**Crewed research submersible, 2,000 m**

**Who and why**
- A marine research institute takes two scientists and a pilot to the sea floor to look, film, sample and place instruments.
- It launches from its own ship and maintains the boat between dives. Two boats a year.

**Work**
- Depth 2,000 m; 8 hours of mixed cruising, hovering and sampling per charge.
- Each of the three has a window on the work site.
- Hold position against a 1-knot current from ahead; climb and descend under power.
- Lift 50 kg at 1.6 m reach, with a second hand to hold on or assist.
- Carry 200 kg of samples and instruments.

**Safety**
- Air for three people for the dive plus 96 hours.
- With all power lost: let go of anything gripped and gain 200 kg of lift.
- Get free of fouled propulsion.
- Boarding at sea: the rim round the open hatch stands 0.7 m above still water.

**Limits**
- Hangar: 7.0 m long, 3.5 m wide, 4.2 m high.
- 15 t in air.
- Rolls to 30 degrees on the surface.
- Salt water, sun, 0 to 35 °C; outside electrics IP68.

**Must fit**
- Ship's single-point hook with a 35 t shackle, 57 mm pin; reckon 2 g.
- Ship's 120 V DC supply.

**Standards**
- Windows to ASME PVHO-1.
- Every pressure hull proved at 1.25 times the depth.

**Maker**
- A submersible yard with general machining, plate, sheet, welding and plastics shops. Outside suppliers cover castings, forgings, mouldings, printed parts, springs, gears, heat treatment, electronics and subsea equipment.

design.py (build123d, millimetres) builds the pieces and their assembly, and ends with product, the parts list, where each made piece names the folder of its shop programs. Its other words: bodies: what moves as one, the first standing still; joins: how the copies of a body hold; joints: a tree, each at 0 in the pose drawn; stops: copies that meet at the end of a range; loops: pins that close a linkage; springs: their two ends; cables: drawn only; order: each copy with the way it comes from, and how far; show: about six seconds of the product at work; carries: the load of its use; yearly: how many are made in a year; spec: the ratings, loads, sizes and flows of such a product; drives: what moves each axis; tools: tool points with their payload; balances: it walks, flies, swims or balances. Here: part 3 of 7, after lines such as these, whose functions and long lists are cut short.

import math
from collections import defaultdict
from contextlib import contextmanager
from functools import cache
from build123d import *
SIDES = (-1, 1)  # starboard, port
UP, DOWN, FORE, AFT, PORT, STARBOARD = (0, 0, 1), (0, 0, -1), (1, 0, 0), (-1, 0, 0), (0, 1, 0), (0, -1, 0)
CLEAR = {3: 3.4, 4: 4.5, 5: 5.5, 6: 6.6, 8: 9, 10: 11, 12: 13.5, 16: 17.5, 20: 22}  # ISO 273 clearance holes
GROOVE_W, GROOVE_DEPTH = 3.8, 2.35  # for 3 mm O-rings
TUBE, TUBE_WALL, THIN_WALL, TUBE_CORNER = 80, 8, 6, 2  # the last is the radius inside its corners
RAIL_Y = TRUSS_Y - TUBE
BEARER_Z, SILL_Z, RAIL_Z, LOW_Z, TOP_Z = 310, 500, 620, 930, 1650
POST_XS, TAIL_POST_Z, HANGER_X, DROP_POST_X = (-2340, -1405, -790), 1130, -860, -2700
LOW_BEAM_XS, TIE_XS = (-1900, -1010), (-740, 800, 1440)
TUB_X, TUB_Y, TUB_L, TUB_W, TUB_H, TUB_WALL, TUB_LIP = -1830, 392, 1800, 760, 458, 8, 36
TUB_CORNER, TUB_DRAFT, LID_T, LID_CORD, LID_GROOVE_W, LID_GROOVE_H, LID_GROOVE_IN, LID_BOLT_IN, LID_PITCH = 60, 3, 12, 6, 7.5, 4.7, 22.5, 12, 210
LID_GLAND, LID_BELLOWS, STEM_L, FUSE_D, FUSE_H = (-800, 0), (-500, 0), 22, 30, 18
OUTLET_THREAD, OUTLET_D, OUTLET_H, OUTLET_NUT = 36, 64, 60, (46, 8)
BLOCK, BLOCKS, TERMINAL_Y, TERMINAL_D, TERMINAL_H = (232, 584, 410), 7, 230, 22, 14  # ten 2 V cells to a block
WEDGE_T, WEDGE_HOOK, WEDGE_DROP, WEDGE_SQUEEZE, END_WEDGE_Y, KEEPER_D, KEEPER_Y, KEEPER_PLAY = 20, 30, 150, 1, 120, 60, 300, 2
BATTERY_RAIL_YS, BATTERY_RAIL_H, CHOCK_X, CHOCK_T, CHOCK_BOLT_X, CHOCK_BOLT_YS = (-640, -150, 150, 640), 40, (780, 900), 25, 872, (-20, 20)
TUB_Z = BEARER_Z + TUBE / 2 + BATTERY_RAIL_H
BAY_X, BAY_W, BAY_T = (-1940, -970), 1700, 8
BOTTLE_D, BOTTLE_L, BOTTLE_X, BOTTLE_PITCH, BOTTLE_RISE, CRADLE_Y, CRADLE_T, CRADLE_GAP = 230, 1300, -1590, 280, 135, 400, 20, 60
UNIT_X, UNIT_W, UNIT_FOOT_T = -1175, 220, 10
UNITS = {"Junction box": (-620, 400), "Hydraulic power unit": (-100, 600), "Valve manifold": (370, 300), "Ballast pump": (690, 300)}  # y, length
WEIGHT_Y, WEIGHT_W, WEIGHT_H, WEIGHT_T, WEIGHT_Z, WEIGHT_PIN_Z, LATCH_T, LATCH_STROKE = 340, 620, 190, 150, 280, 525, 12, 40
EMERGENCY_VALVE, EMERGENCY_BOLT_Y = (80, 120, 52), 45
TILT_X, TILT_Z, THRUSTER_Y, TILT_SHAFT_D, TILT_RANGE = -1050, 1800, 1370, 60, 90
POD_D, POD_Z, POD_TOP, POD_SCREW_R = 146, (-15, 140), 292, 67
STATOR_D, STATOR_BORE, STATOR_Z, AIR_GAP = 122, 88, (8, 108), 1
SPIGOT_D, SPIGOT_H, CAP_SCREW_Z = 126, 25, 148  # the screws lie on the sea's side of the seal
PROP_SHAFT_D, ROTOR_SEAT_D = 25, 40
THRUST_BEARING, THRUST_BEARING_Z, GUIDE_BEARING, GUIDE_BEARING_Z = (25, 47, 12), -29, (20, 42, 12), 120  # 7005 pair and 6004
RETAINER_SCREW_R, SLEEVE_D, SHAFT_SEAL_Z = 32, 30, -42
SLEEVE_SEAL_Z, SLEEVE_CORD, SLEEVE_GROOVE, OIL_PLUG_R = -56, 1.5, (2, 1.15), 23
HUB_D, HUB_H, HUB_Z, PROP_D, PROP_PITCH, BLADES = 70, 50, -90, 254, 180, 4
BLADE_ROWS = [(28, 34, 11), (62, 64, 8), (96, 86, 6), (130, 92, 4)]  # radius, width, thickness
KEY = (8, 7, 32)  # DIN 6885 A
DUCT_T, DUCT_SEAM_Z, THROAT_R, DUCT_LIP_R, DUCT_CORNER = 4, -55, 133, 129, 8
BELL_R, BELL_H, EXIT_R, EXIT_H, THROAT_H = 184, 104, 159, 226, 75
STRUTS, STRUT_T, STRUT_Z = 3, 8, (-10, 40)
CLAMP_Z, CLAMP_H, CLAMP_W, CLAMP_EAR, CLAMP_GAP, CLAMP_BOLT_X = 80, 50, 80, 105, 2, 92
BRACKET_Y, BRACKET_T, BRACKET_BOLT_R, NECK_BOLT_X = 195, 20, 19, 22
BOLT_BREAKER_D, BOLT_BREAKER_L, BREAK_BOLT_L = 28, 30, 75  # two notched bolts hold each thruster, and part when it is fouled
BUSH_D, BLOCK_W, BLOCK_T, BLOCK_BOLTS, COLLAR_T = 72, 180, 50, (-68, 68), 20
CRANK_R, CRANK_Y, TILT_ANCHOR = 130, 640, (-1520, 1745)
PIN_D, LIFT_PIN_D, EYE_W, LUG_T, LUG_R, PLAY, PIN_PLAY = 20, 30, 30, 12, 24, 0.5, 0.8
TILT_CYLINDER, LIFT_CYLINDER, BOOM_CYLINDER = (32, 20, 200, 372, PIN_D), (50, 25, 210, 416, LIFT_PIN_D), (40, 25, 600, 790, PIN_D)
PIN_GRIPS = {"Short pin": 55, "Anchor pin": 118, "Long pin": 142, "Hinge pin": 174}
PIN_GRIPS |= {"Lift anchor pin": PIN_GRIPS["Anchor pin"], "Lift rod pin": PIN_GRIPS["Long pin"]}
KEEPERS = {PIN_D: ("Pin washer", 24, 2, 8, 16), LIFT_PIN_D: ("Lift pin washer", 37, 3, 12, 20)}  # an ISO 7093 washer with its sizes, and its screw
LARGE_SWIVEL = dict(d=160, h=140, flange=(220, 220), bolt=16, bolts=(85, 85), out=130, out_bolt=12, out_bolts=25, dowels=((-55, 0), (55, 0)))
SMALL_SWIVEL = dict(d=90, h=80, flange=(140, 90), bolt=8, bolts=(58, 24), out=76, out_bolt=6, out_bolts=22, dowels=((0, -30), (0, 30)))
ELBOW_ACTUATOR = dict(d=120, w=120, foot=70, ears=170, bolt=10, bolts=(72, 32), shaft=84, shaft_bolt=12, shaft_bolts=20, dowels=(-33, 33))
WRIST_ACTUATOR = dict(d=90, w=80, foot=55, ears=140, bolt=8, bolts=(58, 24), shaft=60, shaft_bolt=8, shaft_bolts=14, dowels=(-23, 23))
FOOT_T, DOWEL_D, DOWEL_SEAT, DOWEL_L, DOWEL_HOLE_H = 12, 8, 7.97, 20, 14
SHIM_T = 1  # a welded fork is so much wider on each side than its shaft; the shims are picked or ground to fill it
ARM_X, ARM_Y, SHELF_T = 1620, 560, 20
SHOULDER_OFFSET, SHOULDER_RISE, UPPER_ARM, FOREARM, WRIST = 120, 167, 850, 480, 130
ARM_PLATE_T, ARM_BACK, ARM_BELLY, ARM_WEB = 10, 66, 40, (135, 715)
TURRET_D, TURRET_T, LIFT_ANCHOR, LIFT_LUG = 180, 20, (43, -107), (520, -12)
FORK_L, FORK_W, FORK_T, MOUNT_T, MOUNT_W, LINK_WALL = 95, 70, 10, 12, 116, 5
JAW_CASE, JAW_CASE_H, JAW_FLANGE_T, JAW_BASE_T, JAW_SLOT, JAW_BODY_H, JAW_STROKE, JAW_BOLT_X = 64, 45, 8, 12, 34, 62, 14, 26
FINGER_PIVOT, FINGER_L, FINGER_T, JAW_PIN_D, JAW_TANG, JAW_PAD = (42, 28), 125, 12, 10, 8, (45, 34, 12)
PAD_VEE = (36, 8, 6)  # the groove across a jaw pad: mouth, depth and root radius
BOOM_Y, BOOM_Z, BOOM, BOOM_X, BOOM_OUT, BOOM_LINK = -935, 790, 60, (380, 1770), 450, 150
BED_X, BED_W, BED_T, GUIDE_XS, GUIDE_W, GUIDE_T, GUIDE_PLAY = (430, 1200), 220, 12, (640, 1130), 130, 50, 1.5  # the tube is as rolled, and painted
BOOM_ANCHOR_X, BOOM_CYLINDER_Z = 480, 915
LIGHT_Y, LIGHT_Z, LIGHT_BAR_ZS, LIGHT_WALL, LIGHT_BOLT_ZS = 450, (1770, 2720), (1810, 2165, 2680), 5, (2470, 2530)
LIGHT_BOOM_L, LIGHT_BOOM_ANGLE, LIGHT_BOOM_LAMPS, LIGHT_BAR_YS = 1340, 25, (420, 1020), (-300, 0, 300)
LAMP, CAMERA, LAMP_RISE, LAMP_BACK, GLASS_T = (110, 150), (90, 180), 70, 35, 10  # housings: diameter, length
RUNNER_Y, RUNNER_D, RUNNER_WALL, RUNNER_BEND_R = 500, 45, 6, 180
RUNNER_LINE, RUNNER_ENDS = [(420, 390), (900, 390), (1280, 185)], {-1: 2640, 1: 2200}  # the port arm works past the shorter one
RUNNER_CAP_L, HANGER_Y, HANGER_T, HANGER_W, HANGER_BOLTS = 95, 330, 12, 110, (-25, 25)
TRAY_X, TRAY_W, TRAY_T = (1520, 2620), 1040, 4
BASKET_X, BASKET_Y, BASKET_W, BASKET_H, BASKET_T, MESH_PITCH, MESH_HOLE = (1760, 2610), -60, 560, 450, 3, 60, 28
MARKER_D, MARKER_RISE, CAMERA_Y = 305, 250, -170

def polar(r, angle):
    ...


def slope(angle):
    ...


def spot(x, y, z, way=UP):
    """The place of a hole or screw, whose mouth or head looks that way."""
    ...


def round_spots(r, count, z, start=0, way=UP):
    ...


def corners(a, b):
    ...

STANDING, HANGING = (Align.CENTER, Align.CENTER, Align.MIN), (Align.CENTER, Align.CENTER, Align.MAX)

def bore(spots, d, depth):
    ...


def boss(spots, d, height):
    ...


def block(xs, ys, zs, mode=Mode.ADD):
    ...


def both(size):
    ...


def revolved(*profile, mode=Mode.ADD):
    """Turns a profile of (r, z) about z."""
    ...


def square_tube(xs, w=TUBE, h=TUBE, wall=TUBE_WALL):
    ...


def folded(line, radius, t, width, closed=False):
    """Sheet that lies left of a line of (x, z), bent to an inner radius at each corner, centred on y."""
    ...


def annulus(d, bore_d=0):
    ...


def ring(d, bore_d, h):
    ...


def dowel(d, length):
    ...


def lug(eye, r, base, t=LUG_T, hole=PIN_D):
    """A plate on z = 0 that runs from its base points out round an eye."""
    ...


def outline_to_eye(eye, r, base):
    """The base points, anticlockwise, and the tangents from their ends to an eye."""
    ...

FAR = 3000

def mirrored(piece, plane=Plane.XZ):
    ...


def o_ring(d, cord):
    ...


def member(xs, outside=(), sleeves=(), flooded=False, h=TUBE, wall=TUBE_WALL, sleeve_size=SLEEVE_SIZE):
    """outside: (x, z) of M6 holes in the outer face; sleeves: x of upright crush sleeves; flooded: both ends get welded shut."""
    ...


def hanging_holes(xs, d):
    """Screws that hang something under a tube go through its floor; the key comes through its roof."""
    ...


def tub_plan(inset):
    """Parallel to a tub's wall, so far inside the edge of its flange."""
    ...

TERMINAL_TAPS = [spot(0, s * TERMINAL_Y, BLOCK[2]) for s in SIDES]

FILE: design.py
def make_battery_block():
    with BuildPart() as part:
        Box(*BLOCK[:2], BLOCK[2] - TERMINAL_H, align=STANDING)
        boss([spot(0, s * TERMINAL_Y, BLOCK[2] - TERMINAL_H) for s in SIDES], TERMINAL_D, TERMINAL_H)
        bore(TERMINAL_TAPS, 8, TERMINAL_H)
    return part.part


def make_battery_fuse():
    with BuildPart() as part:
        revolved((0, -10), (4, -10), (4, 0), (FUSE_D / 2, 0), (FUSE_D / 2, FUSE_H), (0, FUSE_H))
    return part.part


def make_cell_wedge():
    """Driven between a block and the tub's wall; the lid bears on its hook. Its own x is outward from the block's top edge."""
    head = TUB_H - TUB_WALL - BLOCK[2] + TERMINAL_H

    def wall(z):
        return (TUB_W - BLOCK[1]) / 2 - TUB_LIP - TUB_WALL - (head + 20 - z) * slope(TUB_DRAFT) + WEDGE_SQUEEZE

    with BuildPart() as part:
        with BuildSketch():
            Polygon((-WEDGE_HOOK, 0), (0, 0), (0, -WEDGE_DROP), (wall(-WEDGE_DROP), -WEDGE_DROP), (wall(head), head + WEDGE_SQUEEZE), (-WEDGE_HOOK, head + WEDGE_SQUEEZE), align=None)
        extrude(amount=WEDGE_T)
    return part.part


def make_battery_keeper():
    """Under a cross beam, just over a lid: the box slides in beneath it and cannot lift out of its stops."""
    return ring(KEEPER_D, 0, LOW_Z - TUBE / 2 - TUB_Z - TUB_H - LID_T - KEEPER_PLAY)


def make_battery_outlet():
    r, stem = OUTLET_D / 2, OUTLET_THREAD / 2
    with BuildPart() as part:
        revolved((0, -STEM_L), (stem, -STEM_L), (stem, 0), (r, 0), (r, OUTLET_H - 12), (r - 14, OUTLET_H), (0, OUTLET_H))
    return part.part


def make_outlet_nut():
    return nut(OUTLET_THREAD, *OUTLET_NUT)


CHOCK_SPOTS = [spot(CHOCK_BOLT_X, y + dy, CHOCK_T) for y in BATTERY_RAIL_YS for dy in CHOCK_BOLT_YS]


def make_battery_stop():
    """About the middle of the tubs; its notches take their corners."""
    with BuildPart() as part:
        with BuildSketch():
            with Locations((sum(CHOCK_X) / 2, 0)):
                Rectangle(CHOCK_X[1] - CHOCK_X[0], 2 * TUB_Y + TUB_W - 24)
            with Locations([(0, s * TUB_Y) for s in SIDES]):
                add(tub_plan(TUB_LIP + round((TUB_H + 20 - CHOCK_T) * slope(TUB_DRAFT)) - 2), mode=Mode.SUBTRACT)
        extrude(amount=CHOCK_T)
        bore(CHOCK_SPOTS, CLEAR[6], CHOCK_T)
    return part.part


def make_power_connector():
    with BuildPart() as part:
        revolved((0, -STEM_L), (8, -STEM_L), (8, 0), (16, 0), (16, 22), (11, 32), (0, 32))
    return part.part


def make_oil_compensator():
    with BuildPart() as part:
        revolved((0, -STEM_L), (8, -STEM_L), (8, 0), (60, 0), (60, 4), (190, 4), (190, 60), (178, 72), (0, 72))
    return part.part

# Machinery bay
def unit_bolts(name):
    return corners(UNIT_W / 2 - 30, UNITS[name][1] / 2 - 15)


BAY_SPOTS = [spot(UNIT_X + x, UNITS[name][0] + y, BAY_T) for name in UNITS for x, y in unit_bolts(name)]


def make_bay_deck():
    with BuildPart() as part:
        with BuildSketch():
            with Locations((sum(BAY_X) / 2, 0)):
                RectangleRounded(BAY_X[1] - BAY_X[0], BAY_W, 20)
            with Locations([(BOTTLE_X, y) for y in (-640, 0, 640)]):
                RectangleRounded(440, 300, 40, mode=Mode.SUBTRACT)
        extrude(amount=BAY_T)
        bore(BAY_SPOTS, 8, BAY_T)
    return part.part


def bottle_plate(zs, hole):
    with BuildPart() as part:
        with BuildSketch(Plane.XZ):
            with Locations((0, sum(zs) / 2)):
                Rectangle(2 * BOTTLE_PITCH - (zs[0] > 0) * BOTTLE_D * 0.6, zs[1] - zs[0])
            with Locations([(s * BOTTLE_PITCH / 2, 0) for s in SIDES]):
                Circle(BOTTLE_D / 2, mode=Mode.SUBTRACT)
        extrude(amount=CRADLE_T / 2, both=True)
        bore([spot(0, 0, zs[1])], *hole)
    return part.part


def make_bottle_cradle():
    return bottle_plate((-BOTTLE_RISE, -CRADLE_GAP / 2), (10, 35))


def make_bottle_clamp():
    return bottle_plate((CRADLE_GAP / 2, BOTTLE_RISE), (CLEAR[10], BOTTLE_RISE))


def gas_bottle(d, length, wall):
    r = d / 2
    with BuildPart() as part:
        revolved((0, 0), (0.7 * r, 0), (r, 0.3 * r), (r, length - 1.3 * r), (0.7 * r, length - 0.8 * r), (0.22 * r, length - 0.5 * r), (0.22 * r, length), (0, length))
        revolved((0, wall), (0.7 * r - wall, wall), (r - wall, 0.3 * r + wall), (r - wall, length - 1.3 * r - wall), (0, length - 0.6 * r - wall), mode=Mode.SUBTRACT)
    return part.part


def make_air_bottle():
    return gas_bottle(BOTTLE_D, BOTTLE_L, 9)


def unit_foot(name):
    block(both(UNIT_W), both(UNITS[name][1]), (0, UNIT_FOOT_T))
    bore([spot(x, y, UNIT_FOOT_T) for x, y in unit_bolts(name)], CLEAR[8], UNIT_FOOT_T)
    return UNITS[name][1] / 2 - 40


def make_junction_box():
    with BuildPart() as part:
        end = unit_foot("Junction box")
        block(both(UNIT_W - 20), (-end, end), (UNIT_FOOT_T, 240))
        block(both(UNIT_W), (-end - 8, end + 8), (240, 255))
    return part.part


def make_hydraulic_power_unit():
    with BuildPart() as part:
        end = unit_foot("Hydraulic power unit")
        block(both(140), (-end, end), (UNIT_FOOT_T, 60))
        boss([spot(0, -end, 130, PORT)], 200, 300)
        boss([spot(0, -end, 130, PORT)], 160, 2 * end)
    return part.part


def make_valve_manifold():
    with BuildPart() as part:
        end = unit_foot("Valve manifold")
        block(both(UNIT_W - 20), (-end, end), (UNIT_FOOT_T, 120))
        boss([spot(x, y, 120) for x in (-60, 0, 60) for y in (-80, -40, 0, 40, 80)], 34, 70)
    return part.part


def make_ballast_pump():
    with BuildPart() as part:
        end = unit_foot("Ballast pump")
        block(both(160), (-end, end), (UNIT_FOOT_T, 110))
        boss([spot(0, 0, 110)], 150, 190)
    return part.part


# Drop weights
def make_drop_weight():
    with BuildPart() as part:
        with BuildSketch():
            RectangleRounded(WEIGHT_W, WEIGHT_H, 40)
        extrude(amount=WEIGHT_T)
    return part.part


def make_weight_lug():
    drop = WEIGHT_Z + WEIGHT_H - WEIGHT_PIN_Z
    return lug((0, 0), 30, [(-60, drop), (60, drop)], 20, 21)


def make_latch_plate():
    """One of two under the rail tie; the release pin runs through both."""
    with BuildPart() as part:
        with BuildSketch():
            with Locations((0, (RAIL_Z - TUBE / 2 - WEIGHT_PIN_Z - 38) / 2)):
                Rectangle(90, RAIL_Z - TUBE / 2 - WEIGHT_PIN_Z + 38)
        extrude(amount=LATCH_T)
        bore([spot(0, 0, LATCH_T)], PIN_D, LATCH_T)
        bore([spot(x, y, LATCH_T) for x, y in corners(24, 24)], 6, LATCH_T)
    return part.part


LATCH_CASE_L, LATCH_REACH = 90, 2 * LATCH_T + 22


def make_release_cylinder():
    with BuildPart() as part:
        Box(64, 64, LATCH_CASE_L, align=STANDING)
        bore([spot(x, y, LATCH_CASE_L) for x, y in corners(24, 24)], CLEAR[6], LATCH_CASE_L)
        bore([spot(0, 0, 20 + 15 + LATCH_STROKE)], 36, 15 + LATCH_STROKE)
        bore([spot(0, 0, 20)], PIN_D, 20)
    return part.part


def make_release_pin():
    r = (PIN_D - 0.2) / 2
    with BuildPart() as part:
        revolved((0, -LATCH_REACH), (r - 2, -LATCH_REACH), (r, 4 - LATCH_REACH), (r, 20), (17.9, 20), (17.9, 35), (0, 35))
    return part.part


def make_emergency_valve():
    """Hangs under the aft rail tie. The hand pump's first strokes open both jaws; past 120 bar it draws the release pins."""
    with BuildPart() as part:
        Box(*EMERGENCY_VALVE, align=HANGING)
        bore([spot(0, s * EMERGENCY_BOLT_Y, 0) for s in SIDES], CLEAR[8], EMERGENCY_VALVE[2])
    return part.part


# Thrusters: an oil-filled pod with a direct-drive motor, in a spun duct
POD_SCREW_SPOTS = round_spots(POD_SCREW_R, 6, POD_Z[0], 30, DOWN)
CAP_SCREW_SPOTS = [spot(*polar(POD_D / 2, a), CAP_SCREW_Z, (*polar(1, a), 0)) for a in (45, 135, 225, 315)]
TAIL_CAP_T, TAIL_CAP_TOP, TAIL_CAP_END = 12, THRUST_BEARING_Z + 2 * THRUST_BEARING[2], HUB_Z + HUB_H / 2 + 3
RETAINER_SPOTS = round_spots(RETAINER_SCREW_R, 4, TAIL_CAP_TOP)
RETAINER_T, WIRE_HOLE_R, WIRE_HOLE_D = 4, 50, 10  # the leads come down on the stator's end turns, clear of the rotor
POD_SEAL_Z, CAP_SEAL_Z, NOSE_CAP_END = POD_Z[0] + 5, POD_Z[1] + 18, 20
SPIGOT_R, BEARING_CAP_R = (SPIGOT_D - 0.1) / 2, (STATOR_D - 0.1) / 2
GUIDE_SEAT_D, GUIDE_TOP, SHAFT_END = GUIDE_BEARING[1] - 0.02, GUIDE_BEARING_Z + GUIDE_BEARING[2], HUB_Z - HUB_H / 2 + 2
OIL_PLUG_SPOTS = [spot(0, s * OIL_PLUG_R, POD_TOP) for s in SIDES]


def seal_groove(r, z, width=GROOVE_W, depth=GROOVE_DEPTH):
    """Up the outside of a spigot, the groove for an O-ring."""
    low, high = z - width / 2, z + width / 2
    return [(r, low), (r - depth, low), (r - depth, high), (r, high)]


def make_motor_housing():
    r, seat, spigot, top = POD_D / 2, STATOR_D / 2, SPIGOT_R, POD_Z[1] + SPIGOT_H
    guide = GUIDE_SEAT_D / 2
    with BuildPart() as part:
        revolved(
            (seat + 1, POD_Z[0]), (r, POD_Z[0]), (r, POD_Z[1]), (spigot, POD_Z[1]), *seal_groove(spigot, CAP_SEAL_Z), (spigot, top - 1), (spigot - 1, top),
            (guide - 3, top), (guide - 3, GUIDE_TOP + 1), (guide, GUIDE_TOP + 1), (guide, GUIDE_BEARING_Z - 1), (guide + 1, GUIDE_BEARING_Z - 2),
            (seat - 5, GUIDE_BEARING_Z - 2), (seat - 5, STATOR_Z[1]), (seat, STATOR_Z[1]), (seat, POD_Z[0] + 2),
        )  # fmt: skip
        bore(POD_SCREW_SPOTS, 5, 16)
        bore([s * Pos(0, 0, spigot - r) for s in CAP_SCREW_SPOTS], 5, 14)
        bore([spot(WIRE_HOLE_R, 0, top)], WIRE_HOLE_D, top - GUIDE_BEARING_Z + 2)
    return part.part


def make_nose_cap():
    """Holds the oil bladder, which the sea reaches through a hole in its side. The pod is filled and bled through its top."""
    r, seat = POD_D / 2, SPIGOT_D / 2
    with BuildPart() as part:
        revolved((seat + 1, POD_Z[1]), (r, POD_Z[1]), (r, POD_TOP - 62), (r - 12, POD_TOP - 26), (30, POD_TOP), (8, POD_TOP), (8, POD_TOP - NOSE_CAP_END), (NOSE_CAP_END, POD_TOP - NOSE_CAP_END), (seat, POD_TOP - 66), (seat, POD_Z[1] + 2))
        bore(CAP_SCREW_SPOTS, CLEAR[5], r - seat + 1)
        bore([spot(-r, 0, POD_Z[1] + 2 * SPIGOT_H, AFT)], 4.5, r - seat + 1)
        bore(OIL_PLUG_SPOTS, 6, NOSE_CAP_END + 8)
    return part.part


def make_oil_bladder():
    """A horseshoe; the motor's leads pass between its ends."""
    with BuildPart() as part:
        revolved((48, 0), (SPIGOT_D / 2, 0), (SPIGOT_D / 2, 50), (48, 50))
        block((0, SPIGOT_D), both(2 * WIRE_HOLE_D), (0, 50), Mode.SUBTRACT)
    return part.part


def make_oil_plug():
    return make_button_screw(6, 10)


def make_bearing_cap():
    r, spigot, seat, flange = POD_D / 2, BEARING_CAP_R, THRUST_BEARING[1] / 2, POD_Z[0] - TAIL_CAP_T
    rib = SHAFT_SEAL_Z + 7
    with BuildPart() as part:
        revolved(
            (seat + 1, TAIL_CAP_END), (HUB_D / 2 + 1, TAIL_CAP_END), (POD_SCREW_R - 8, flange), (r - 1, flange), (r, flange + 1), (r, POD_Z[0]), (spigot, POD_Z[0]), *seal_groove(spigot, POD_SEAL_Z),
            (spigot, TAIL_CAP_TOP - 1), (spigot - 1, TAIL_CAP_TOP), (seat + 0.5, TAIL_CAP_TOP), (seat, TAIL_CAP_TOP - 0.5), (seat, THRUST_BEARING_Z), (seat - 3, THRUST_BEARING_Z), (seat - 3, rib), (seat, rib), (seat, TAIL_CAP_END + 2),
        )  # fmt: skip
        bore([s * Pos(0, 0, TAIL_CAP_T) for s in POD_SCREW_SPOTS], CLEAR[5], TAIL_CAP_T)
        bore(RETAINER_SPOTS, 4, 12)
    return part.part


def make_bearing_retainer():
    with BuildPart() as part:
        extrude(annulus(2 * RETAINER_SCREW_R + 16, THRUST_BEARING[1] - 6), RETAINER_T)
        bore([Pos(0, 0, RETAINER_T - TAIL_CAP_TOP) * s for s in RETAINER_SPOTS], CLEAR[4], RETAINER_T)
    return part.part


def make_pod_seal():
    return o_ring(STATOR_D - 2.4, 3)


def make_cap_seal():
    return o_ring(SPIGOT_D - 2.4, 3)


def make_sleeve_seal():
    return o_ring(PROP_SHAFT_D - SLEEVE_GROOVE[1], SLEEVE_CORD)


def make_stator():
    return ring(STATOR_D, STATOR_BORE, STATOR_Z[1] - STATOR_Z[0])


def make_rotor():
    return ring(STATOR_BORE - 2 * AIR_GAP, ROTOR_SEAT_D + 0.04, STATOR_Z[1] - STATOR_Z[0])


def key_plan():
    with BuildSketch(Plane.YZ) as plan:
        with Locations((0, HUB_Z)):
            SlotOverall(KEY[2], KEY[0], rotation=90)
    return plan.sketch


KEY_SEAT = PROP_SHAFT_D / 2 - 4


def make_propeller_shaft():
    r, seat, guide = PROP_SHAFT_D / 2, ROTOR_SEAT_D / 2, GUIDE_BEARING[0] / 2
    with BuildPart() as part:
        revolved(
            (0, SHAFT_END), (r - 1, SHAFT_END), (r, SHAFT_END + 1), *seal_groove(r, SLEEVE_SEAL_Z, *SLEEVE_GROOVE),
            (r, TAIL_CAP_TOP), (15.5, TAIL_CAP_TOP), (15.5, STATOR_Z[0] - 4), (seat + 3, STATOR_Z[0] - 4), (seat + 3, STATOR_Z[0]), (seat, STATOR_Z[0]),
            (seat, STATOR_Z[1] - 1), (seat - 1, STATOR_Z[1]), (guide + 3, STATOR_Z[1]), (guide + 3, GUIDE_BEARING_Z), (guide, GUIDE_BEARING_Z), (guide, GUIDE_TOP - 1), (guide - 1, GUIDE_TOP), (0, GUIDE_TOP),
        )  # fmt: skip
        extrude(Pos(KEY_SEAT, 0, 0) * key_plan(), r, dir=FORE, mode=Mode.SUBTRACT)
        bore([spot(0, 0, SHAFT_END, DOWN)], 10, 26)
    return part.part


def make_propeller_key():
    with BuildPart() as part:
        extrude(Pos(KEY_SEAT, 0, 0) * key_plan(), KEY[1], dir=FORE)
    return part.part


def bearing_ring(size, outer):
    d, outside, width = size
    race = round(d + 0.32 * (outside - d), 1)
    return ring(outside, race + 0.1, width) if outer else ring(race, d, width)


def make_thrust_bearing_inner():
    return bearing_ring(THRUST_BEARING, False)


def make_thrust_bearing_outer():
    return bearing_ring(THRUST_BEARING, True)


def make_guide_bearing_inner():
    return bearing_ring(GUIDE_BEARING, False)


def make_guide_bearing_outer():
    return bearing_ring(GUIDE_BEARING, True)


def make_shaft_seal():
    return ring(THRUST_BEARING[1], SLEEVE_D, 7)


def make_seal_sleeve():
    r, hole, length = SLEEVE_D / 2, (PROP_SHAFT_D + 0.1) / 2, THRUST_BEARING_Z - HUB_Z - HUB_H / 2
    with BuildPart() as part:
        revolved((hole, 0), (r, 0), (r, length - 1.5), (r - 0.6, length), (hole + 0.5, length), (hole, length - 1.8))
    return part.part


def blade_station(radius, width, thickness, margin=0):
    """Along a blade's chord: (y, z of the pitch line, thickness), blunt at both edges."""
    rise = PROP_PITCH / (2 * math.pi * radius)
    return [(k * (width / 2 + margin), rise * k * (width / 2 + margin), 2.5 if k else thickness) for k in (-1, 0, 1)]


def blade():
    sections = []
    for row in BLADE_ROWS:
        back, face = ([(row[0], y, z + s * t / 2) for y, z, t in blade_station(*row)] for s in (1, -1))
        sections.append(Wire([Edge.make_spline(back, parameters=[0, 0.5, 1]), Edge.make_line(back[2], face[2]), Edge.make_spline(face[::-1], parameters=[0, 0.5, 1]), Edge.make_line(face[0], back[0])]))
    return Solid.make_loft(sections)


@cache
def propeller_casting():
    with BuildPart() as part:
        with PolarLocations(0, BLADES):
            add(blade())
        Cylinder(PROP_D / 2, 2 * HUB_H, mode=Mode.INTERSECT)
        Cylinder(HUB_D / 2, HUB_H)
    return part.part


KEYWAY_TO = PROP_SHAFT_D / 2 + 3.3


def make_right_propeller():
    with BuildPart() as part:
        add(propeller_casting())
        bore([spot(0, 0, HUB_H / 2)], PROP_SHAFT_D, HUB_H)
        block((0, KEYWAY_TO), both(KEY[0]), both(HUB_H), Mode.SUBTRACT)
    return part.part


def make_left_propeller():
    return mirrored(make_right_propeller())


SPINNER_H, SPINNER_WEB, SPINNER_RECESS_R = 45, 12, 9


def make_spinner():
    hole = CLEAR[10] / 2
    with BuildPart() as part:
        revolved((hole, 0), (HUB_D / 2, 0), (HUB_D / 2, 5), (14, SPINNER_H), (SPINNER_RECESS_R, SPINNER_H), (SPINNER_RECESS_R, SPINNER_WEB), (hole, SPINNER_WEB))
    return part.part


def bell_line():
    return duct_line([(BELL_R, BELL_H)])


def exit_line():
    return duct_line([(THROAT_R, THROAT_H), (EXIT_R, EXIT_H)])


def duct_line(points):
    """A duct's mandrel as (r, z) from its clamped face."""
    corner = THROAT_R - (DUCT_CORNER if points[0][0] > THROAT_R else 0) / 2
    with BuildLine() as line:
        FilletPolyline((0, 0), (corner, 0), *points, radius=DUCT_CORNER)
    return line.wire()


def duct_half(line):
    with BuildPart() as part:
        with BuildSketch(Plane.XZ):
            with BuildLine():
                add(line)
                offset(amount=DUCT_T, side=Side.RIGHT)
            make_face()
            with Locations((0, 0)):
                Rectangle(2 * DUCT_LIP_R, FAR, mode=Mode.SUBTRACT)
        revolve(axis=Axis.Z)
    return part.part


def make_duct_bell():
    return duct_half(bell_line())


def make_duct_exit():
    return duct_half(exit_line())


def duct_lip(half):
    """How far a half's lip stands behind the mandrel's face."""
    return -half.bounding_box().min.Z


BELL_Z = DUCT_SEAM_Z + duct_lip(make_duct_bell())


def make_duct_strut():
    cone = bell_line().edges().sort_by(Axis.Y)[-1]
    (r0, z0, _), (r1, z1, _) = cone @ 0, cone @ 1
    edge = [(r0 + (r1 - r0) * (z - BELL_Z - z0) / (z1 - z0) - 0.1, z) for z in STRUT_Z]
    with BuildPart() as part:
        with BuildSketch(Plane.XZ):
            Polygon((POD_D / 2, STRUT_Z[0]), *edge, (POD_D / 2, STRUT_Z[1] + 25), align=None)
        extrude(amount=STRUT_T / 2, both=True)
    return part.part


def clamp_half(neck):
    """Half of the band round a pod; the inboard half has a neck to the tilt bracket."""
    with BuildPart() as part:
        with BuildSketch() as plan:
            Circle(POD_D / 2 + 10)
            Rectangle(2 * CLAMP_EAR, 40)
            if neck:
                with Locations((0, BRACKET_Y / 2)):
                    Rectangle(CLAMP_W, BRACKET_Y)
            fillet([v for v in plan.vertices() if abs(math.hypot(v.X, v.Y) - POD_D / 2 - 10) < 0.01 and abs(v.Y) > 1], 9)
            Circle(POD_D / 2, mode=Mode.SUBTRACT)
            split(bisect_by=Plane.ZX.offset(CLAMP_GAP / 2))
        extrude(amount=CLAMP_H)
        bore([spot(s * CLAMP_BOLT_X, 20, CLAMP_H / 2, PORT) for s in SIDES], 8 if neck else CLEAR[8], 20)
        if neck:
            bore([spot(s * NECK_BOLT_X, BRACKET_Y, CLAMP_H / 2, PORT) for s in SIDES], 12, 32)
    return part.part


def make_thruster_clamp():
    return clamp_half(True)


def make_thruster_clamp_cap():
    return clamp_half(False)


def make_bolt_breaker():
    return ring(BOLT_BREAKER_D, 12.4, BOLT_BREAKER_L)


def make_break_bolt():
    with BuildPart() as part:
        add(make_hexagon_bolt(12, BREAK_BOLT_L))
        notch = -BOLT_BREAKER_L - BRACKET_T + 3
        revolved((4.5, notch), (7, notch - 2.5), (7, notch + 2.5), mode=Mode.SUBTRACT)
    return part.part


# Tilt gear
TILT_SHAFT_L = 2 * (THRUSTER_Y - BRACKET_Y - BRACKET_T)
BRACKET_BOLTS = [polar(BRACKET_BOLT_R, a) for a in (45, 135, 225, 315)]
BLOCK_H = TILT_Z - TOP_Z - TUBE / 2


def make_tilt_shaft():
    with BuildPart() as part:
        boss([spot(0, 0, -TILT_SHAFT_L / 2)], TILT_SHAFT_D, TILT_SHAFT_L)
        bore([spot(x, y, s * TILT_SHAFT_L / 2, (0, 0, s)) for s in SIDES for x, y in BRACKET_BOLTS], 10, 26)
    return part.part


def make_tilt_bracket():
    with BuildPart() as part:
        with BuildSketch():
            with Locations((0, (CLAMP_Z + CLAMP_H - 45) / 2)):
                RectangleRounded(90, CLAMP_Z + CLAMP_H + 45, 20)
        extrude(amount=BRACKET_T)
        bore([spot(x, y, BRACKET_T) for x, y in BRACKET_BOLTS], CLEAR[10], BRACKET_T)
        bore([spot(s * NECK_BOLT_X, CLAMP_Z + CLAMP_H / 2, BRACKET_T) for s in SIDES], CLEAR[12], BRACKET_T)
    return part.part


def make_bush_block():
    with BuildPart() as part:
        with BuildSketch() as plan:
            with Locations((0, 15 - BLOCK_H)):
                Rectangle(BLOCK_W, 30)
            with Locations((0, -BLOCK_H / 2)):
                Rectangle(BUSH_D + 28, BLOCK_H)
            Circle(BUSH_D / 2 + 14)
            fillet([v for v in plan.vertices() if abs(v.Y - 30 + BLOCK_H) < 0.01 and abs(v.X) < BUSH_D], 9)
            Circle(BUSH_D / 2, mode=Mode.SUBTRACT)
        extrude(amount=BLOCK_T)
        bore([spot(x, 30 - BLOCK_H, BLOCK_T / 2, PORT) for x in BLOCK_BOLTS], 16, 30)
    return part.part


BUSH_FLANGE_T = 5


def make_tilt_bush():
    hole, r = (TILT_SHAFT_D + 0.3) / 2, (BUSH_D + 0.06) / 2
    with BuildPart() as part:
        revolved((hole + 1, -BUSH_FLANGE_T), (r + 8, -BUSH_FLANGE_T), (r + 8, 0), (r, 0), (r, BLOCK_T - 1), (r - 1, BLOCK_T), (hole + 1, BLOCK_T), (hole, BLOCK_T - 1), (hole, 1 - BUSH_FLANGE_T))
    return part.part


COLLAR_D = 90


def make_shaft_collar():
    hole, r = (TILT_SHAFT_D + 0.1) / 2, COLLAR_D / 2
    with BuildPart() as part:
        revolved((hole + 1, 0), (r - 1, 0), (r, 1), (r, COLLAR_T - 1), (r - 1, COLLAR_T), (hole + 1, COLLAR_T), (hole, COLLAR_T - 1), (hole, 1))
        bore([spot(r, 0, COLLAR_T / 2, FORE)], 8, r - hole + 1)
    return part.part


def make_tilt_crank():
    with BuildPart() as part:
        with BuildSketch():
            Polygon(*outline_to_eye((CRANK_R, 0), LUG_R, [polar(45, 80), polar(45, -80)]), align=None)
            Circle(45)
            Circle(TILT_SHAFT_D / 2 + 0.2, mode=Mode.SUBTRACT)
            with Locations((CRANK_R, 0)):
                Circle(LUG_R)
                Circle(PIN_D / 2, mode=Mode.SUBTRACT)
        extrude(amount=LUG_T)
    return part.part


def make_tilt_anchor():
    x, z = POST_XS[1] - TILT_ANCHOR[0], TOP_Z + TUBE / 2 - TILT_ANCHOR[1]
    return lug((0, 0), LUG_R, [(x - TUBE / 2 - 15, z), (x + TUBE / 2, z), (x + TUBE / 2 - 20, z + 40)])


def pin(name, d=PIN_D):
    """Headed, tempered and ground; a screw and a large washer keep it."""
    r, grip, (*_, screw, length) = (d - 0.1) / 2, PIN_GRIPS[name] + PIN_PLAY, KEEPERS[d]
    with BuildPart() as part:
        revolved((0, -grip), (r - 1, -grip), (r, 1 - grip), (r, 0), (r + 4, 0), (r + 4, 4), (r + 3, 5), (0, 5))
        bore([spot(0, 0, -grip, DOWN)], screw, length + 6)
    return part.part


def make_short_pin():
    return pin("Short pin")


def make_anchor_pin():
    return pin("Anchor pin")


def make_long_pin():
    return pin("Long pin")


def make_hinge_pin():
    return pin("Hinge pin")


def make_lift_anchor_pin():
    return pin("Lift anchor pin", LIFT_PIN_D)


def make_lift_rod_pin():
    return pin("Lift rod pin", LIFT_PIN_D)


def keeper(d):
    _, across, t, screw, _ = KEEPERS[d]
    return ring(across, round(1.05 * screw, 1), t)


def make_pin_washer():
    return keeper(PIN_D)


def make_lift_pin_washer():
    return keeper(LIFT_PIN_D)


def eye_spacer(name, d, t):
    return ring(d + 10, d + 0.5, (PIN_GRIPS[name] - EYE_W) / 2 - t - PLAY)


def make_anchor_spacer():
    return eye_spacer("Anchor pin", PIN_D, LUG_T)


def make_lift_spacer():
    return eye_spacer("Lift anchor pin", LIFT_PIN_D, LUG_T)


def make_rod_spacer():
    return eye_spacer("Lift rod pin", LIFT_PIN_D, ARM_PLATE_T)


def make_dowel_pin():
    """Its outer end is tapped M5 for a puller."""
    with BuildPart() as part:
        add(dowel(DOWEL_D, DOWEL_L))
        bore([spot(0, 0, 0, DOWN)], 4.2, DOWEL_L / 2)
    return part.part


# Double-acting cylinders, drawn closed along x from the rear pin
NECK, CYLINDER_BASE, PISTON_L = 8, 15, 35  # the neck lies between an eye's rim and the barrel


def cylinder_eye(x, way, eye):
    boss([spot(x, -EYE_W / 2, 0, PORT)], 2 * eye, EYE_W)
    block((x, x + way * (eye + NECK + 1)), both(EYE_W - 10), both(eye + 4))
    bore([spot(x, EYE_W / 2, 0, PORT)], eye + 0.1, EYE_W)


def cylinder_barrel(size):
    d, rod, stroke, closed, eye = size
    rear, front, room = eye + NECK, closed - eye - 2 * NECK, stroke + PISTON_L
    with BuildPart() as part:
        boss([spot(rear, 0, 0, FORE)], d + 10, front - rear)
        boss([spot(x, 0, 0, FORE) for x in (rear, front - 30)], d + 16, 30)
        cylinder_eye(0, 1, eye)
        bore([spot(rear + CYLINDER_BASE + room, 0, 0, FORE)], d, room)
        bore([spot(front, 0, 0, FORE)], rod + 0.1, front - rear - room)
    return part.part


def cylinder_rod(size):
    d, rod, _, closed, eye = size
    piston = eye + NECK + CYLINDER_BASE
    with BuildPart() as part:
        boss([spot(piston, 0, 0, FORE)], d - 0.1, PISTON_L)
        boss([spot(piston, 0, 0, FORE)], rod, closed - eye - NECK - piston)
        cylinder_eye(closed, -1, eye)
    return part.part


def make_tilt_barrel():
    return cylinder_barrel(TILT_CYLINDER)


def make_tilt_rod():
    return cylinder_rod(TILT_CYLINDER)


def make_lift_barrel():
    return cylinder_barrel(LIFT_CYLINDER)


def make_lift_rod():
    return cylinder_rod(LIFT_CYLINDER)


def make_boom_barrel():
    return cylinder_barrel(BOOM_CYLINDER)


def make_boom_rod():
    return cylinder_rod(BOOM_CYLINDER)


# Sealed rotary actuators. A swivel stands on its flange and turns a disc on top.
DISC_T = 18


def swivel_case(size):
    top = size["h"] - DISC_T - PLAY
    with BuildPart() as part:
        with BuildSketch():
            RectangleRounded(*size["flange"], 10)
        extrude(amount=FOOT_T)
        boss([spot(0, 0, 0)], size["d"] - 2, top)
        chamfer(part.edges().group_by(Axis.Z)[-1], 3)
        bore([spot(x, y, FOOT_T) for x, y in corners(*size["bolts"])], CLEAR[size["bolt"]], FOOT_T)
        bore([spot(0, 0, top)], size["d"] / 2, top - FOOT_T)
        bore([spot(0, 0, 2 * FOOT_T)], size["d"] / 2 + 12, FOOT_T)
    return part.part


def swivel_output(size):
    h, r = size["h"], size["d"] / 4 - 0.04
    with BuildPart() as part:
        revolved((0, FOOT_T + 0.05), (r + 5, FOOT_T + 0.05), (r + 5, 2 * FOOT_T - 0.05), (r, 2 * FOOT_T - 0.05), (r, h - DISC_T), (size["out"] / 2, h - DISC_T), (size["out"] / 2, h), (0, h))
        bore([spot(x, y, h) for x, y in corners(size["out_bolts"], size["out_bolts"])], size["out_bolt"], DISC_T - 2)
        bore([spot(x, y, h) for x, y in size["dowels"]], DOWEL_D, DOWEL_HOLE_H)
    return part.part


def actuator_case(size):
    """About y, with its foot toward +x."""
    w, d, foot = size["w"] - 4, size["d"], size["foot"]
    with BuildPart() as part:
        boss([spot(0, -w / 2, 0, PORT)], d, w)
        chamfer(part.edges().filter_by(GeomType.CIRCLE), 2)
        block((0, foot), both(w - 8), both(d - 20))
        with BuildSketch(Plane.YZ.offset(foot - FOOT_T)):
            RectangleRounded(w, size["ears"], 10)
        extrude(amount=FOOT_T)
        bore([spot(foot, y, z, FORE) for z, y in corners(*size["bolts"])], CLEAR[size["bolt"]], FOOT_T)
        bore([spot(0, w / 2, 0, PORT)], size["shaft"] - 8, w)
        bore([spot(0, s * w / 2, 0, (0, s, 0)) for s in SIDES], size["shaft"] + 1, 16)
    return part.part


def actuator_shaft(size):
    w, b = size["w"], size["shaft_bolts"]
    with BuildPart() as part:
        boss([spot(0, -w / 2, 0, PORT)], size["shaft"] - 8.08, w)
        boss([spot(0, s * w / 2, 0, (0, -s, 0)) for s in SIDES], size["shaft"], 17.95)
        bore([spot(x, s * w / 2, z, (0, s, 0)) for s in SIDES for x, z in corners(b, b)], size["shaft_bolt"], 2 * size["shaft_bolt"])
        bore([spot(x, s * w / 2, 0, (0, s, 0)) for s in SIDES for x in size["dowels"]], DOWEL_D, DOWEL_HOLE_H)
    return part.part


def shim(size):
    b = size["shaft_bolts"]
    with BuildPart() as part:
        extrude(annulus(size["shaft"]), SHIM_T)
        bore([spot(x, y, SHIM_T) for x, y in corners(b, b)], CLEAR[size["shaft_bolt"]], SHIM_T)
        bore([spot(x, 0, SHIM_T) for x in size["dowels"]], DOWEL_D + 0.5, SHIM_T)
    return part.part


def make_wrist_shim():
    return shim(WRIST_ACTUATOR)


def make_elbow_shim():
    return shim(ELBOW_ACTUATOR)


def make_swing_actuator():
    return swivel_case(LARGE_SWIVEL)


def make_swing_output():
    return swivel_output(LARGE_SWIVEL)


def make_roll_motor():
    return swivel_case(SMALL_SWIVEL)


def make_roll_output():
    return swivel_output(SMALL_SWIVEL)


def make_pan_actuator():
    return swivel_case(SMALL_SWIVEL)


def make_pan_output():
    return swivel_output(SMALL_SWIVEL)


def make_elbow_actuator():
    return actuator_case(ELBOW_ACTUATOR)


def make_elbow_shaft():
    return actuator_shaft(ELBOW_ACTUATOR)


def make_wrist_actuator():
    return actuator_case(WRIST_ACTUATOR)


def make_wrist_shaft():
    return actuator_shaft(WRIST_ACTUATOR)


def make_camera_tilt_actuator():
    return actuator_case(WRIST_ACTUATOR)


def make_camera_tilt_shaft():
    return actuator_shaft(WRIST_ACTUATOR)


# Port arm
def tapped_plate(length, width, t, *patterns):
    """patterns: a hole's diameter and its distances from both centre lines."""
    with BuildPart() as part:
        with BuildSketch():
            RectangleRounded(length, width, 10)
        extrude(amount=t)
        for d, a, b in patterns:
            bore([spot(x, y, t) for x, y in set(corners(a, b))], d, t)
    return part.part


SHELF_Z = RAIL_Z - TUBE / 2 - SHELF_T


def make_arm_shelf():
    """Welded under the bow tie; it carries the swing actuator."""
    with BuildPart() as part:
        with BuildSketch():
            with Locations(((TIE_XS[2] - TUBE / 2 - ARM_X + 120) / 2, 0)):
                RectangleRounded(ARM_X + 120 - TIE_XS[2] + TUBE / 2, 240, 10)
        extrude(amount=SHELF_T)
        bore([spot(x, y, SHELF_T) for x, y in corners(*LARGE_SWIVEL["bolts"])], 16, SHELF_T)
    return part.part


def make_turret_plate():
    with BuildPart() as part:
        extrude(annulus(TURRET_D), TURRET_T)
        bore([spot(x, y, TURRET_T) for x, y in corners(*[LARGE_SWIVEL["out_bolts"]] * 2)], CLEAR[12], TURRET_T)
        bore([spot(x, y, TURRET_T) for x, y in LARGE_SWIVEL["dowels"]], DOWEL_SEAT, TURRET_T)
    return part.part


BUSH_SIZE = (20, 23, 11.5, 30, 1.5)  # bore, seat, length, flange, flange's thickness


def make_turret_cheek():
    """About the shoulder's axis; the lower hole anchors the lift cylinder."""
    foot, heel = TURRET_T - SHOULDER_RISE, -SHOULDER_OFFSET - 60
    with BuildPart() as part:
        with BuildSketch():
            Polygon(*outline_to_eye((0, 0), 36, [(heel, foot + 30), (heel, foot), (LIFT_ANCHOR[0] + 10, foot), (LIFT_ANCHOR[0] + 32, foot + 22), (LIFT_ANCHOR[0] + 32, foot + 60)]), align=None)
            Circle(36)
            Circle(BUSH_SIZE[1] / 2, mode=Mode.SUBTRACT)
            with Locations(LIFT_ANCHOR):
                Circle(LIFT_PIN_D / 2, mode=Mode.SUBTRACT)
        extrude(amount=LUG_T)
    return part.part


def make_shoulder_bush():
    d, seat, length, flange, t = BUSH_SIZE
    with BuildPart() as part:
        revolved((d / 2, t), (d / 2, t - length), (seat / 2, t - length), (seat / 2, 0), (flange / 2, 0), (flange / 2, t))
    return part.part


def make_upper_arm_plate():
    """From the shoulder along x to the elbow, with its back toward +y."""
    b = ELBOW_ACTUATOR["shaft_bolts"]
    with BuildPart() as part:
        with BuildSketch():
            Polygon((0, -ARM_BELLY), (UPPER_ARM - 250, -ARM_BELLY), (UPPER_ARM, -58), (UPPER_ARM, 58), (ARM_WEB[1], ARM_BACK), (ARM_WEB[0] - 20, ARM_BACK), (0, ARM_BELLY), align=None)
            Circle(ARM_BELLY)
            with Locations((UPPER_ARM, 0)):
                Circle(58)
            Circle(PIN_D / 2, mode=Mode.SUBTRACT)
            with Locations(LIFT_LUG):
                Circle(LIFT_PIN_D / 2, mode=Mode.SUBTRACT)
        extrude(amount=ARM_PLATE_T)
        bore([spot(UPPER_ARM + x, y, ARM_PLATE_T) for x, y in corners(b, b)], CLEAR[12], ARM_PLATE_T)
        bore([spot(UPPER_ARM + x, 0, ARM_PLATE_T) for x in ELBOW_ACTUATOR["dowels"]], DOWEL_SEAT, ARM_PLATE_T)
    return part.part


def make_upper_arm_web():
    with BuildPart() as part:
        block(ARM_WEB, both(ELBOW_ACTUATOR["w"] + 2 * SHIM_T), (0, ARM_PLATE_T))
    return part.part


def make_forearm_flange():
    return tapped_plate(ELBOW_ACTUATOR["ears"], 100, MOUNT_T, (10, *ELBOW_ACTUATOR["bolts"]), (30, 0, 0))


FOREARM_TUBE = (ELBOW_ACTUATOR["foot"] + MOUNT_T, FOREARM - FORK_L - MOUNT_T)


def make_forearm_tube():
    return member(FOREARM_TUBE, wall=LINK_WALL)


def make_boom_link():
    return member((0, BOOM_LINK), wall=LINK_WALL)


# Wrists and hands, the same on both arms
def make_fork_base():
    """Takes an actuator's foot or a swivel's flange, or is screwed on a swivel's disc."""
    return tapped_plate(WRIST_ACTUATOR["ears"], MOUNT_W, MOUNT_T, (8, *WRIST_ACTUATOR["bolts"]), (CLEAR[6], *[SMALL_SWIVEL["out_bolts"]] * 2))


def make_fork_cheek():
    """About the joint's axis, with its root toward -x."""
    b = WRIST_ACTUATOR["shaft_bolts"]
    with BuildPart() as part:
        with BuildSketch():
            with Locations((-FORK_L / 2, 0)):
                Rectangle(FORK_L, FORK_W)
            Circle(FORK_W / 2)
        extrude(amount=FORK_T)
        bore([spot(x, y, FORK_T) for x, y in corners(b, b)], CLEAR[8], FORK_T)
        bore([spot(x, 0, FORK_T) for x in WRIST_ACTUATOR["dowels"]], DOWEL_SEAT, FORK_T)
    return part.part


WRIST_PLATE_T = WRIST - 2 * WRIST_ACTUATOR["foot"]


def make_wrist_plate():
    """Joins two actuators foot to foot, one square to the other."""
    (a, b), ears = WRIST_ACTUATOR["bolts"], WRIST_ACTUATOR["ears"]
    with BuildPart() as part:
        with BuildSketch() as plan:
            Rectangle(ears, ears)
            chamfer(plan.vertices(), 30)
        extrude(amount=WRIST_PLATE_T)
        bore([spot(x, y, WRIST_PLATE_T) for x, y in corners(a, b) + corners(b, a)], 8, WRIST_PLATE_T)
    return part.part


JAW_BOLTS = corners(*[SMALL_SWIVEL["out_bolts"]] * 2)
JAW_BORE, JAW_ROD_D, JAW_SLOT_R, JAW_BEVEL, JAW_W = 36, 20, 3, 6, 2 * (FINGER_PIVOT[1] + 12)
JAW_PIN_Z = FINGER_PIVOT[0] - JAW_STROKE / 2
JAW_CYLINDER_TAPS = [spot(s * JAW_BOLT_X, 0, 0) for s in SIDES]
PIN_LOCKS = [spot(s * FINGER_PIVOT[1], s * (JAW_SLOT / 2 + 5), JAW_BODY_H) for s in SIDES]

def make_jaw_cylinder():
    """Drawn from the jaw body's underside, down to its flange."""
    with BuildPart() as part:
        boss([spot(0, 0, -JAW_CASE_H)], SMALL_SWIVEL["out"], JAW_FLANGE_T)
        boss([spot(0, 0, -JAW_CASE_H)], JAW_BORE + 8, JAW_CASE_H)
        block(both(2 * JAW_BOLT_X + 14), both(30), (-JAW_CASE_H, 0))
        bore([spot(x, y, JAW_FLANGE_T - JAW_CASE_H) for x, y in SMALL_SWIVEL["dowels"]], DOWEL_SEAT, JAW_FLANGE_T)
        bore([spot(x, y, JAW_FLANGE_T - JAW_CASE_H) for x, y in JAW_BOLTS], CLEAR[6], JAW_FLANGE_T)
        bore(JAW_CYLINDER_TAPS, 8, 18)
        bore([spot(0, 0, -12)], JAW_BORE, 12 + JAW_STROKE)
        bore([spot(0, 0, 0)], JAW_ROD_D + 0.1, 12)
    return part.part


def make_jaw_rod():
    low, piston = -24 - JAW_STROKE, (JAW_BORE - 0.1) / 2
    with BuildPart() as part:
        revolved((0, low), (piston, low), (piston, low + 12), (JAW_ROD_D / 2, low + 12), (JAW_ROD_D / 2, JAW_PIN_Z + 12), (0, JAW_PIN_Z + 12))
        for s in SIDES:
            block(both(JAW_BORE), (s * JAW_TANG / 2, s * JAW_ROD_D), (5, JAW_BODY_H), Mode.SUBTRACT)
        bore([spot(0, JAW_TANG / 2, JAW_PIN_Z, PORT)], JAW_PIN_D, JAW_TANG)
    return part.part


def make_jaw_body():
    """A fork along z; the fingers turn about y between its cheeks, on pins that set screws hold."""
    with BuildPart() as part:
        with BuildSketch(Plane.YZ) as section:
            with Locations((0, JAW_BODY_H / 2)):
                Rectangle(JAW_CASE, JAW_BODY_H)
            with Locations((0, JAW_BASE_T + JAW_BODY_H / 2)):
                RectangleRounded(JAW_SLOT, JAW_BODY_H, JAW_SLOT_R, mode=Mode.SUBTRACT)
            chamfer(section.vertices().group_by(Axis.Y)[-1].sort_by(Axis.X)[::3], JAW_BEVEL)
        extrude(amount=JAW_W / 2, both=True)
        bore([spot(0, 0, JAW_BASE_T)], JAW_ROD_D + 1, JAW_BASE_T)
        bore([Pos(0, 0, JAW_BASE_T) * s for s in JAW_CYLINDER_TAPS], CLEAR[8], JAW_BASE_T)
        bore([spot(0, JAW_CASE / 2, JAW_PIN_Z, PORT)], 12, JAW_CASE)  # the jaw pin is driven through here, and two plugs keep it
        bore(PIN_LOCKS, 5, JAW_BODY_H - FINGER_PIVOT[0])
        bore([spot(s * FINGER_PIVOT[1], JAW_CASE / 2, FINGER_PIVOT[0], PORT) for s in SIDES], JAW_PIN_D, JAW_CASE)
    return part.part


FINGER_SLOT = Vector(-FINGER_PIVOT[1], -JAW_STROKE / 2)  # from a finger's pivot to the rod's pin, with the jaw shut
FINGER_GRIP = 1 + JAW_PAD[2] - FINGER_PIVOT[1]


def make_finger():
    """About its pivot, its y along the hand. The rod's pin runs in the slot of its heel."""
    heel = FINGER_SLOT
    with BuildPart() as part:
        with BuildSketch():
            Polygon((13, -3), (17, 45), (FINGER_GRIP + 10, FINGER_L), (FINGER_GRIP, FINGER_L), (FINGER_GRIP, FINGER_L - JAW_PAD[0]), (-9, 50), (-13, 5), align=None)
            SlotCenterPoint(heel * 0.52, heel * 1.04, 27)
            SlotCenterPoint(heel * 0.98, heel * 1.04, JAW_PIN_D + 0.2, mode=Mode.SUBTRACT)
            Circle((JAW_PIN_D + 0.1) / 2, mode=Mode.SUBTRACT)
        extrude(amount=FINGER_T)
    return part.part


def make_jaw_pad():
    """Its V keeps a handle or a core tube from squeezing out past the fingertips."""
    (length, width, t), (mouth, depth, root) = JAW_PAD, PAD_VEE
    with BuildPart() as part:
        with BuildSketch(Plane.XZ) as section:
            Polygon((-length / 2, 0), (length / 2, 0), (length / 2, t), (mouth / 2, t), (0, t - depth), (-mouth / 2, t), (-length / 2, t), align=None)
            fillet(section.vertices().sort_by(Axis.X)[3], root)
        extrude(amount=width / 2, both=True)
    return part.part


def make_jaw_plug():
    with BuildPart() as part:
        revolved(*shank(12, (JAW_CASE - JAW_SLOT) / 2 - 1), (8.5, 0), (8.5, 3), (0, 3))
        hexagon(6, 3, -7, Mode.SUBTRACT)
    return part.part


def make_finger_spacer():
    return ring(16, JAW_PIN_D + 0.2, JAW_SLOT - FINGER_T - 1)


def make_finger_pin():
    return dowel(JAW_PIN_D, 60)


def make_jaw_pin():
    return dowel(JAW_PIN_D, 32)


# The starboard arm's slide
BED_Z = RAIL_Z + TUBE / 2 + BED_T
BOOM_PIN_X = BOOM_ANCHOR_X + BOOM_CYLINDER[3] + BOOM_OUT
GUIDE_H = BOOM_Z + BOOM / 2 + 20 - BED_Z
GUIDE_BOLTS = (-48, 48)


def make_boom_bed():
    """Welded on the starboard rail; drawn about the boom's line."""
    with BuildPart() as part:
        with BuildSketch():
            with Locations((sum(BED_X) / 2, -BOOM_Y - RAIL_Y + TUBE / 2 - BED_W / 2)):
                RectangleRounded(BED_X[1] - BED_X[0], BED_W, 10)
        extrude(amount=BED_T)
        bore([spot(x, y, BED_T) for x in GUIDE_XS for y in GUIDE_BOLTS], 10, BED_T)
    return part.part


def make_boom_guide():
    with BuildPart() as part:
        with BuildSketch():
            with Locations((0, BED_Z - BOOM_Z + GUIDE_H / 2)):
                Rectangle(GUIDE_W, GUIDE_H)
            Rectangle(BOOM + GUIDE_PLAY, BOOM + GUIDE_PLAY, mode=Mode.SUBTRACT)
            with Locations(corners(BOOM / 2 - 3, BOOM / 2 - 3)):
                Circle(6, mode=Mode.SUBTRACT)  # reliefs for the tube's corners
        extrude(amount=GUIDE_T)
        bore([spot(x, BED_Z - BOOM_Z + GUIDE_H, GUIDE_T / 2, PORT) for x in GUIDE_BOLTS], CLEAR[10], GUIDE_H)
    return part.part


def make_boom():
    with BuildPart() as part:
        square_tube(BOOM_X, BOOM, BOOM, THIN_WALL)
    return part.part


def make_boom_anchor():
    drop = BED_Z - BOOM_CYLINDER_Z
    return lug((0, 0), LUG_R, [(-45, drop), (105, drop)])


def make_boom_lug():
    drop = BOOM_Z + BOOM / 2 - BOOM_CYLINDER_Z
    return lug((0, 0), LUG_R, [(-45, drop), (35, drop)])


def make_camera_shelf():
    return tapped_plate(SMALL_SWIVEL["flange"][0] + 20, 110, MOUNT_T, (8, *SMALL_SWIVEL["bolts"]))


# Light frame, lamps and cameras
def light_tube(xs, holes, d):
    with BuildPart() as part:
        square_tube(xs, wall=LIGHT_WALL)
        hanging_holes(holes, d)
    return part.part


def make_light_upright():
    return light_tube(LIGHT_Z, LIGHT_BOLT_ZS, 12)


def make_light_bar():
    return light_tube(both(2 * LIGHT_Y - TUBE), LIGHT_BAR_YS, 8)


def make_port_light_boom():
    """Runs aft and outward under the brow from the foot of an upright."""
    with BuildPart() as part:
        add(light_tube((-TUBE, LIGHT_BOOM_L), LIGHT_BOOM_LAMPS, 8))
        split(bisect_by=Plane((0, 0, 0), z_dir=(*polar(1, LIGHT_BOOM_ANGLE), 0)))
    return part.part


def make_starboard_light_boom():
    return mirrored(make_port_light_boom())


def housing(size, back, foot, taps):
    """A pressure case that looks along x, on a foot with tapped holes."""
    d, length = size
    with BuildPart() as part:
        boss([spot(-back, 0, LAMP_RISE, FORE)], d - 10, length)
        boss([spot(length - back - 30, 0, LAMP_RISE, FORE)], d, 30)
        chamfer(part.edges().filter_by(GeomType.CIRCLE).sort_by(Axis.X)[0], 8)
        block(both(foot[0]), both(foot[1]), (0, LAMP_RISE - d / 4))
        bore([spot(length - back, 0, LAMP_RISE, FORE)], d - 16, GLASS_T)
        bore(taps, 8, 24)
    return part.part


FOOT_TAP = [spot(0, 0, 0, DOWN)]
HEAD_TAPS = [spot(x, y, 0, DOWN) for x, y in corners(*WRIST_ACTUATOR["bolts"])]


def make_lamp():
    return housing(LAMP, LAMP_BACK, (40, 40), FOOT_TAP)


def make_lamp_lens():
    return ring(LAMP[0] - 16, 0, GLASS_T)


def make_still_camera():
    return housing(CAMERA, LAMP_BACK, (40, 40), FOOT_TAP)


def make_still_camera_port():
    return ring(CAMERA[0] - 16, 0, GLASS_T)


def make_video_camera():
    return housing((LAMP[0], CAMERA[1]), CAMERA[1] / 2, (WRIST_ACTUATOR["ears"] - 8, 66), HEAD_TAPS)


def make_video_camera_port():
    return ring(LAMP[0] - 16, 0, GLASS_T)


# Sample tray
def runner(end):
    with BuildPart() as part:
        with BuildLine(Plane.XZ) as path:
            FilletPolyline(*RUNNER_LINE, (end, RUNNER_LINE[-1][1]), radius=RUNNER_BEND_R)
        sweep(Plane((RUNNER_LINE[0][0], 0, RUNNER_LINE[0][1]), z_dir=FORE) * annulus(RUNNER_D, RUNNER_D - 2 * RUNNER_WALL), path.line)
    return part.part


def make_starboard_runner():
    return runner(RUNNER_ENDS[-1])


def make_port_runner():
    return runner(RUNNER_ENDS[1])


def make_runner_cap():
    r, spigot = RUNNER_D / 2, RUNNER_D / 2 - RUNNER_WALL - 0.1
    with BuildPart() as part:
        revolved((0, -30), (spigot - 1, -30), (spigot, -29), (spigot, 0), (r + 1, 0), (r + 1, RUNNER_CAP_L - 20), (r - 10, RUNNER_CAP_L), (0, RUNNER_CAP_L))
    return part.part


def tray_hanger(z):
    """Its own x is the boat's y, its y the boat's z."""
    top, low = RAIL_Z + TUBE / 2, RAIL_Z - TUBE / 2
    with BuildPart() as part:
        add(lug((RUNNER_Y, z), RUNNER_D, [(HANGER_Y + HANGER_W / 2 - 10, low - 30), (HANGER_Y + HANGER_W / 2 - 10, top), (HANGER_Y - HANGER_W / 2, top), (HANGER_Y - HANGER_W / 2, low - 30)], HANGER_T, RUNNER_D + 0.4))
        bore([spot(HANGER_Y + y, RAIL_Z, HANGER_T) for y in HANGER_BOLTS], CLEAR[12], HANGER_T)
    return part.part


def make_aft_tray_hanger():
    return tray_hanger(RUNNER_LINE[0][1])


def make_fore_tray_hanger():
    return tray_hanger(RUNNER_LINE[-1][1])


def make_tray_floor():
    with BuildPart() as part:
        with BuildSketch() as plan:
            (aft, fore), side = TRAY_X, TRAY_W / 2
            Polygon((aft, -side), (fore, -side), (fore, BASKET_Y + BASKET_W / 2 + 15), (RUNNER_ENDS[1] - 60, side), (aft, side), align=None)
            fillet(plan.vertices(), 20)
            with Locations((sum(TRAY_X) / 2, BASKET_Y)), GridLocations(260, 75, 4, 7):
                SlotOverall(220, 40, mode=Mode.SUBTRACT)
        extrude(amount=TRAY_T)
    return part.part


BASKET_L = BASKET_X[1] - BASKET_X[0]
BASKET_LINE = [(BASKET_T - BASKET_L / 2, -BASKET_W / 2), (BASKET_L / 2, -BASKET_W / 2), (BASKET_L / 2, BASKET_W / 2)]
MARKER_SPOT = spot(BASKET_L / 2, MARKER_RISE - BASKET_H / 2, BASKET_Y, FORE)


def mesh(length, keep=None):
    """Diamonds in staggered rows, for a wall of that length."""
    step = MESH_PITCH / 2
    across, up = (int((size / 2 - step) / step) for size in (length, BASKET_H))
    points = [(i * step, j * step) for i in range(-across, across + 1) for j in range(-up, up + 1) if (i + j) % 2]
    with BuildSketch() as holes:
        with Locations([p for p in points if keep is None or math.dist(p, keep) > MESH_HOLE * 1.5]):
            Rectangle(MESH_HOLE, MESH_HOLE, rotation=45)
    return holes.sketch


def make_basket_half():
    """A long wall and a short one; its own y is upright."""
    with BuildPart() as part:
        folded(BASKET_LINE, BASKET_T, BASKET_T, BASKET_H)
        extrude(Plane.XY.offset(-BASKET_W / 2) * mesh(BASKET_L), BASKET_T, mode=Mode.SUBTRACT)
        extrude(Plane((BASKET_L / 2, 0, 0), x_dir=UP, z_dir=AFT) * mesh(BASKET_W, (BASKET_Y, MARKER_SPOT.position.Y)), BASKET_T, mode=Mode.SUBTRACT)
        bore([MARKER_SPOT], CLEAR[8], BASKET_T)
    return part.part


def make_marker_lid():
    """A pail's lid that marks a site on the sea floor."""
    r = MARKER_D / 2
    with BuildPart() as part:
        revolved((CLEAR[8] / 2, 0), (r, 0), (r, 22), (r - 12, 22), (r - 14, 4), (r - 42, 4), (r - 45, 10), (r - 53, 10), (r - 56, 4), (CLEAR[8] / 2, 4))
    return part.part
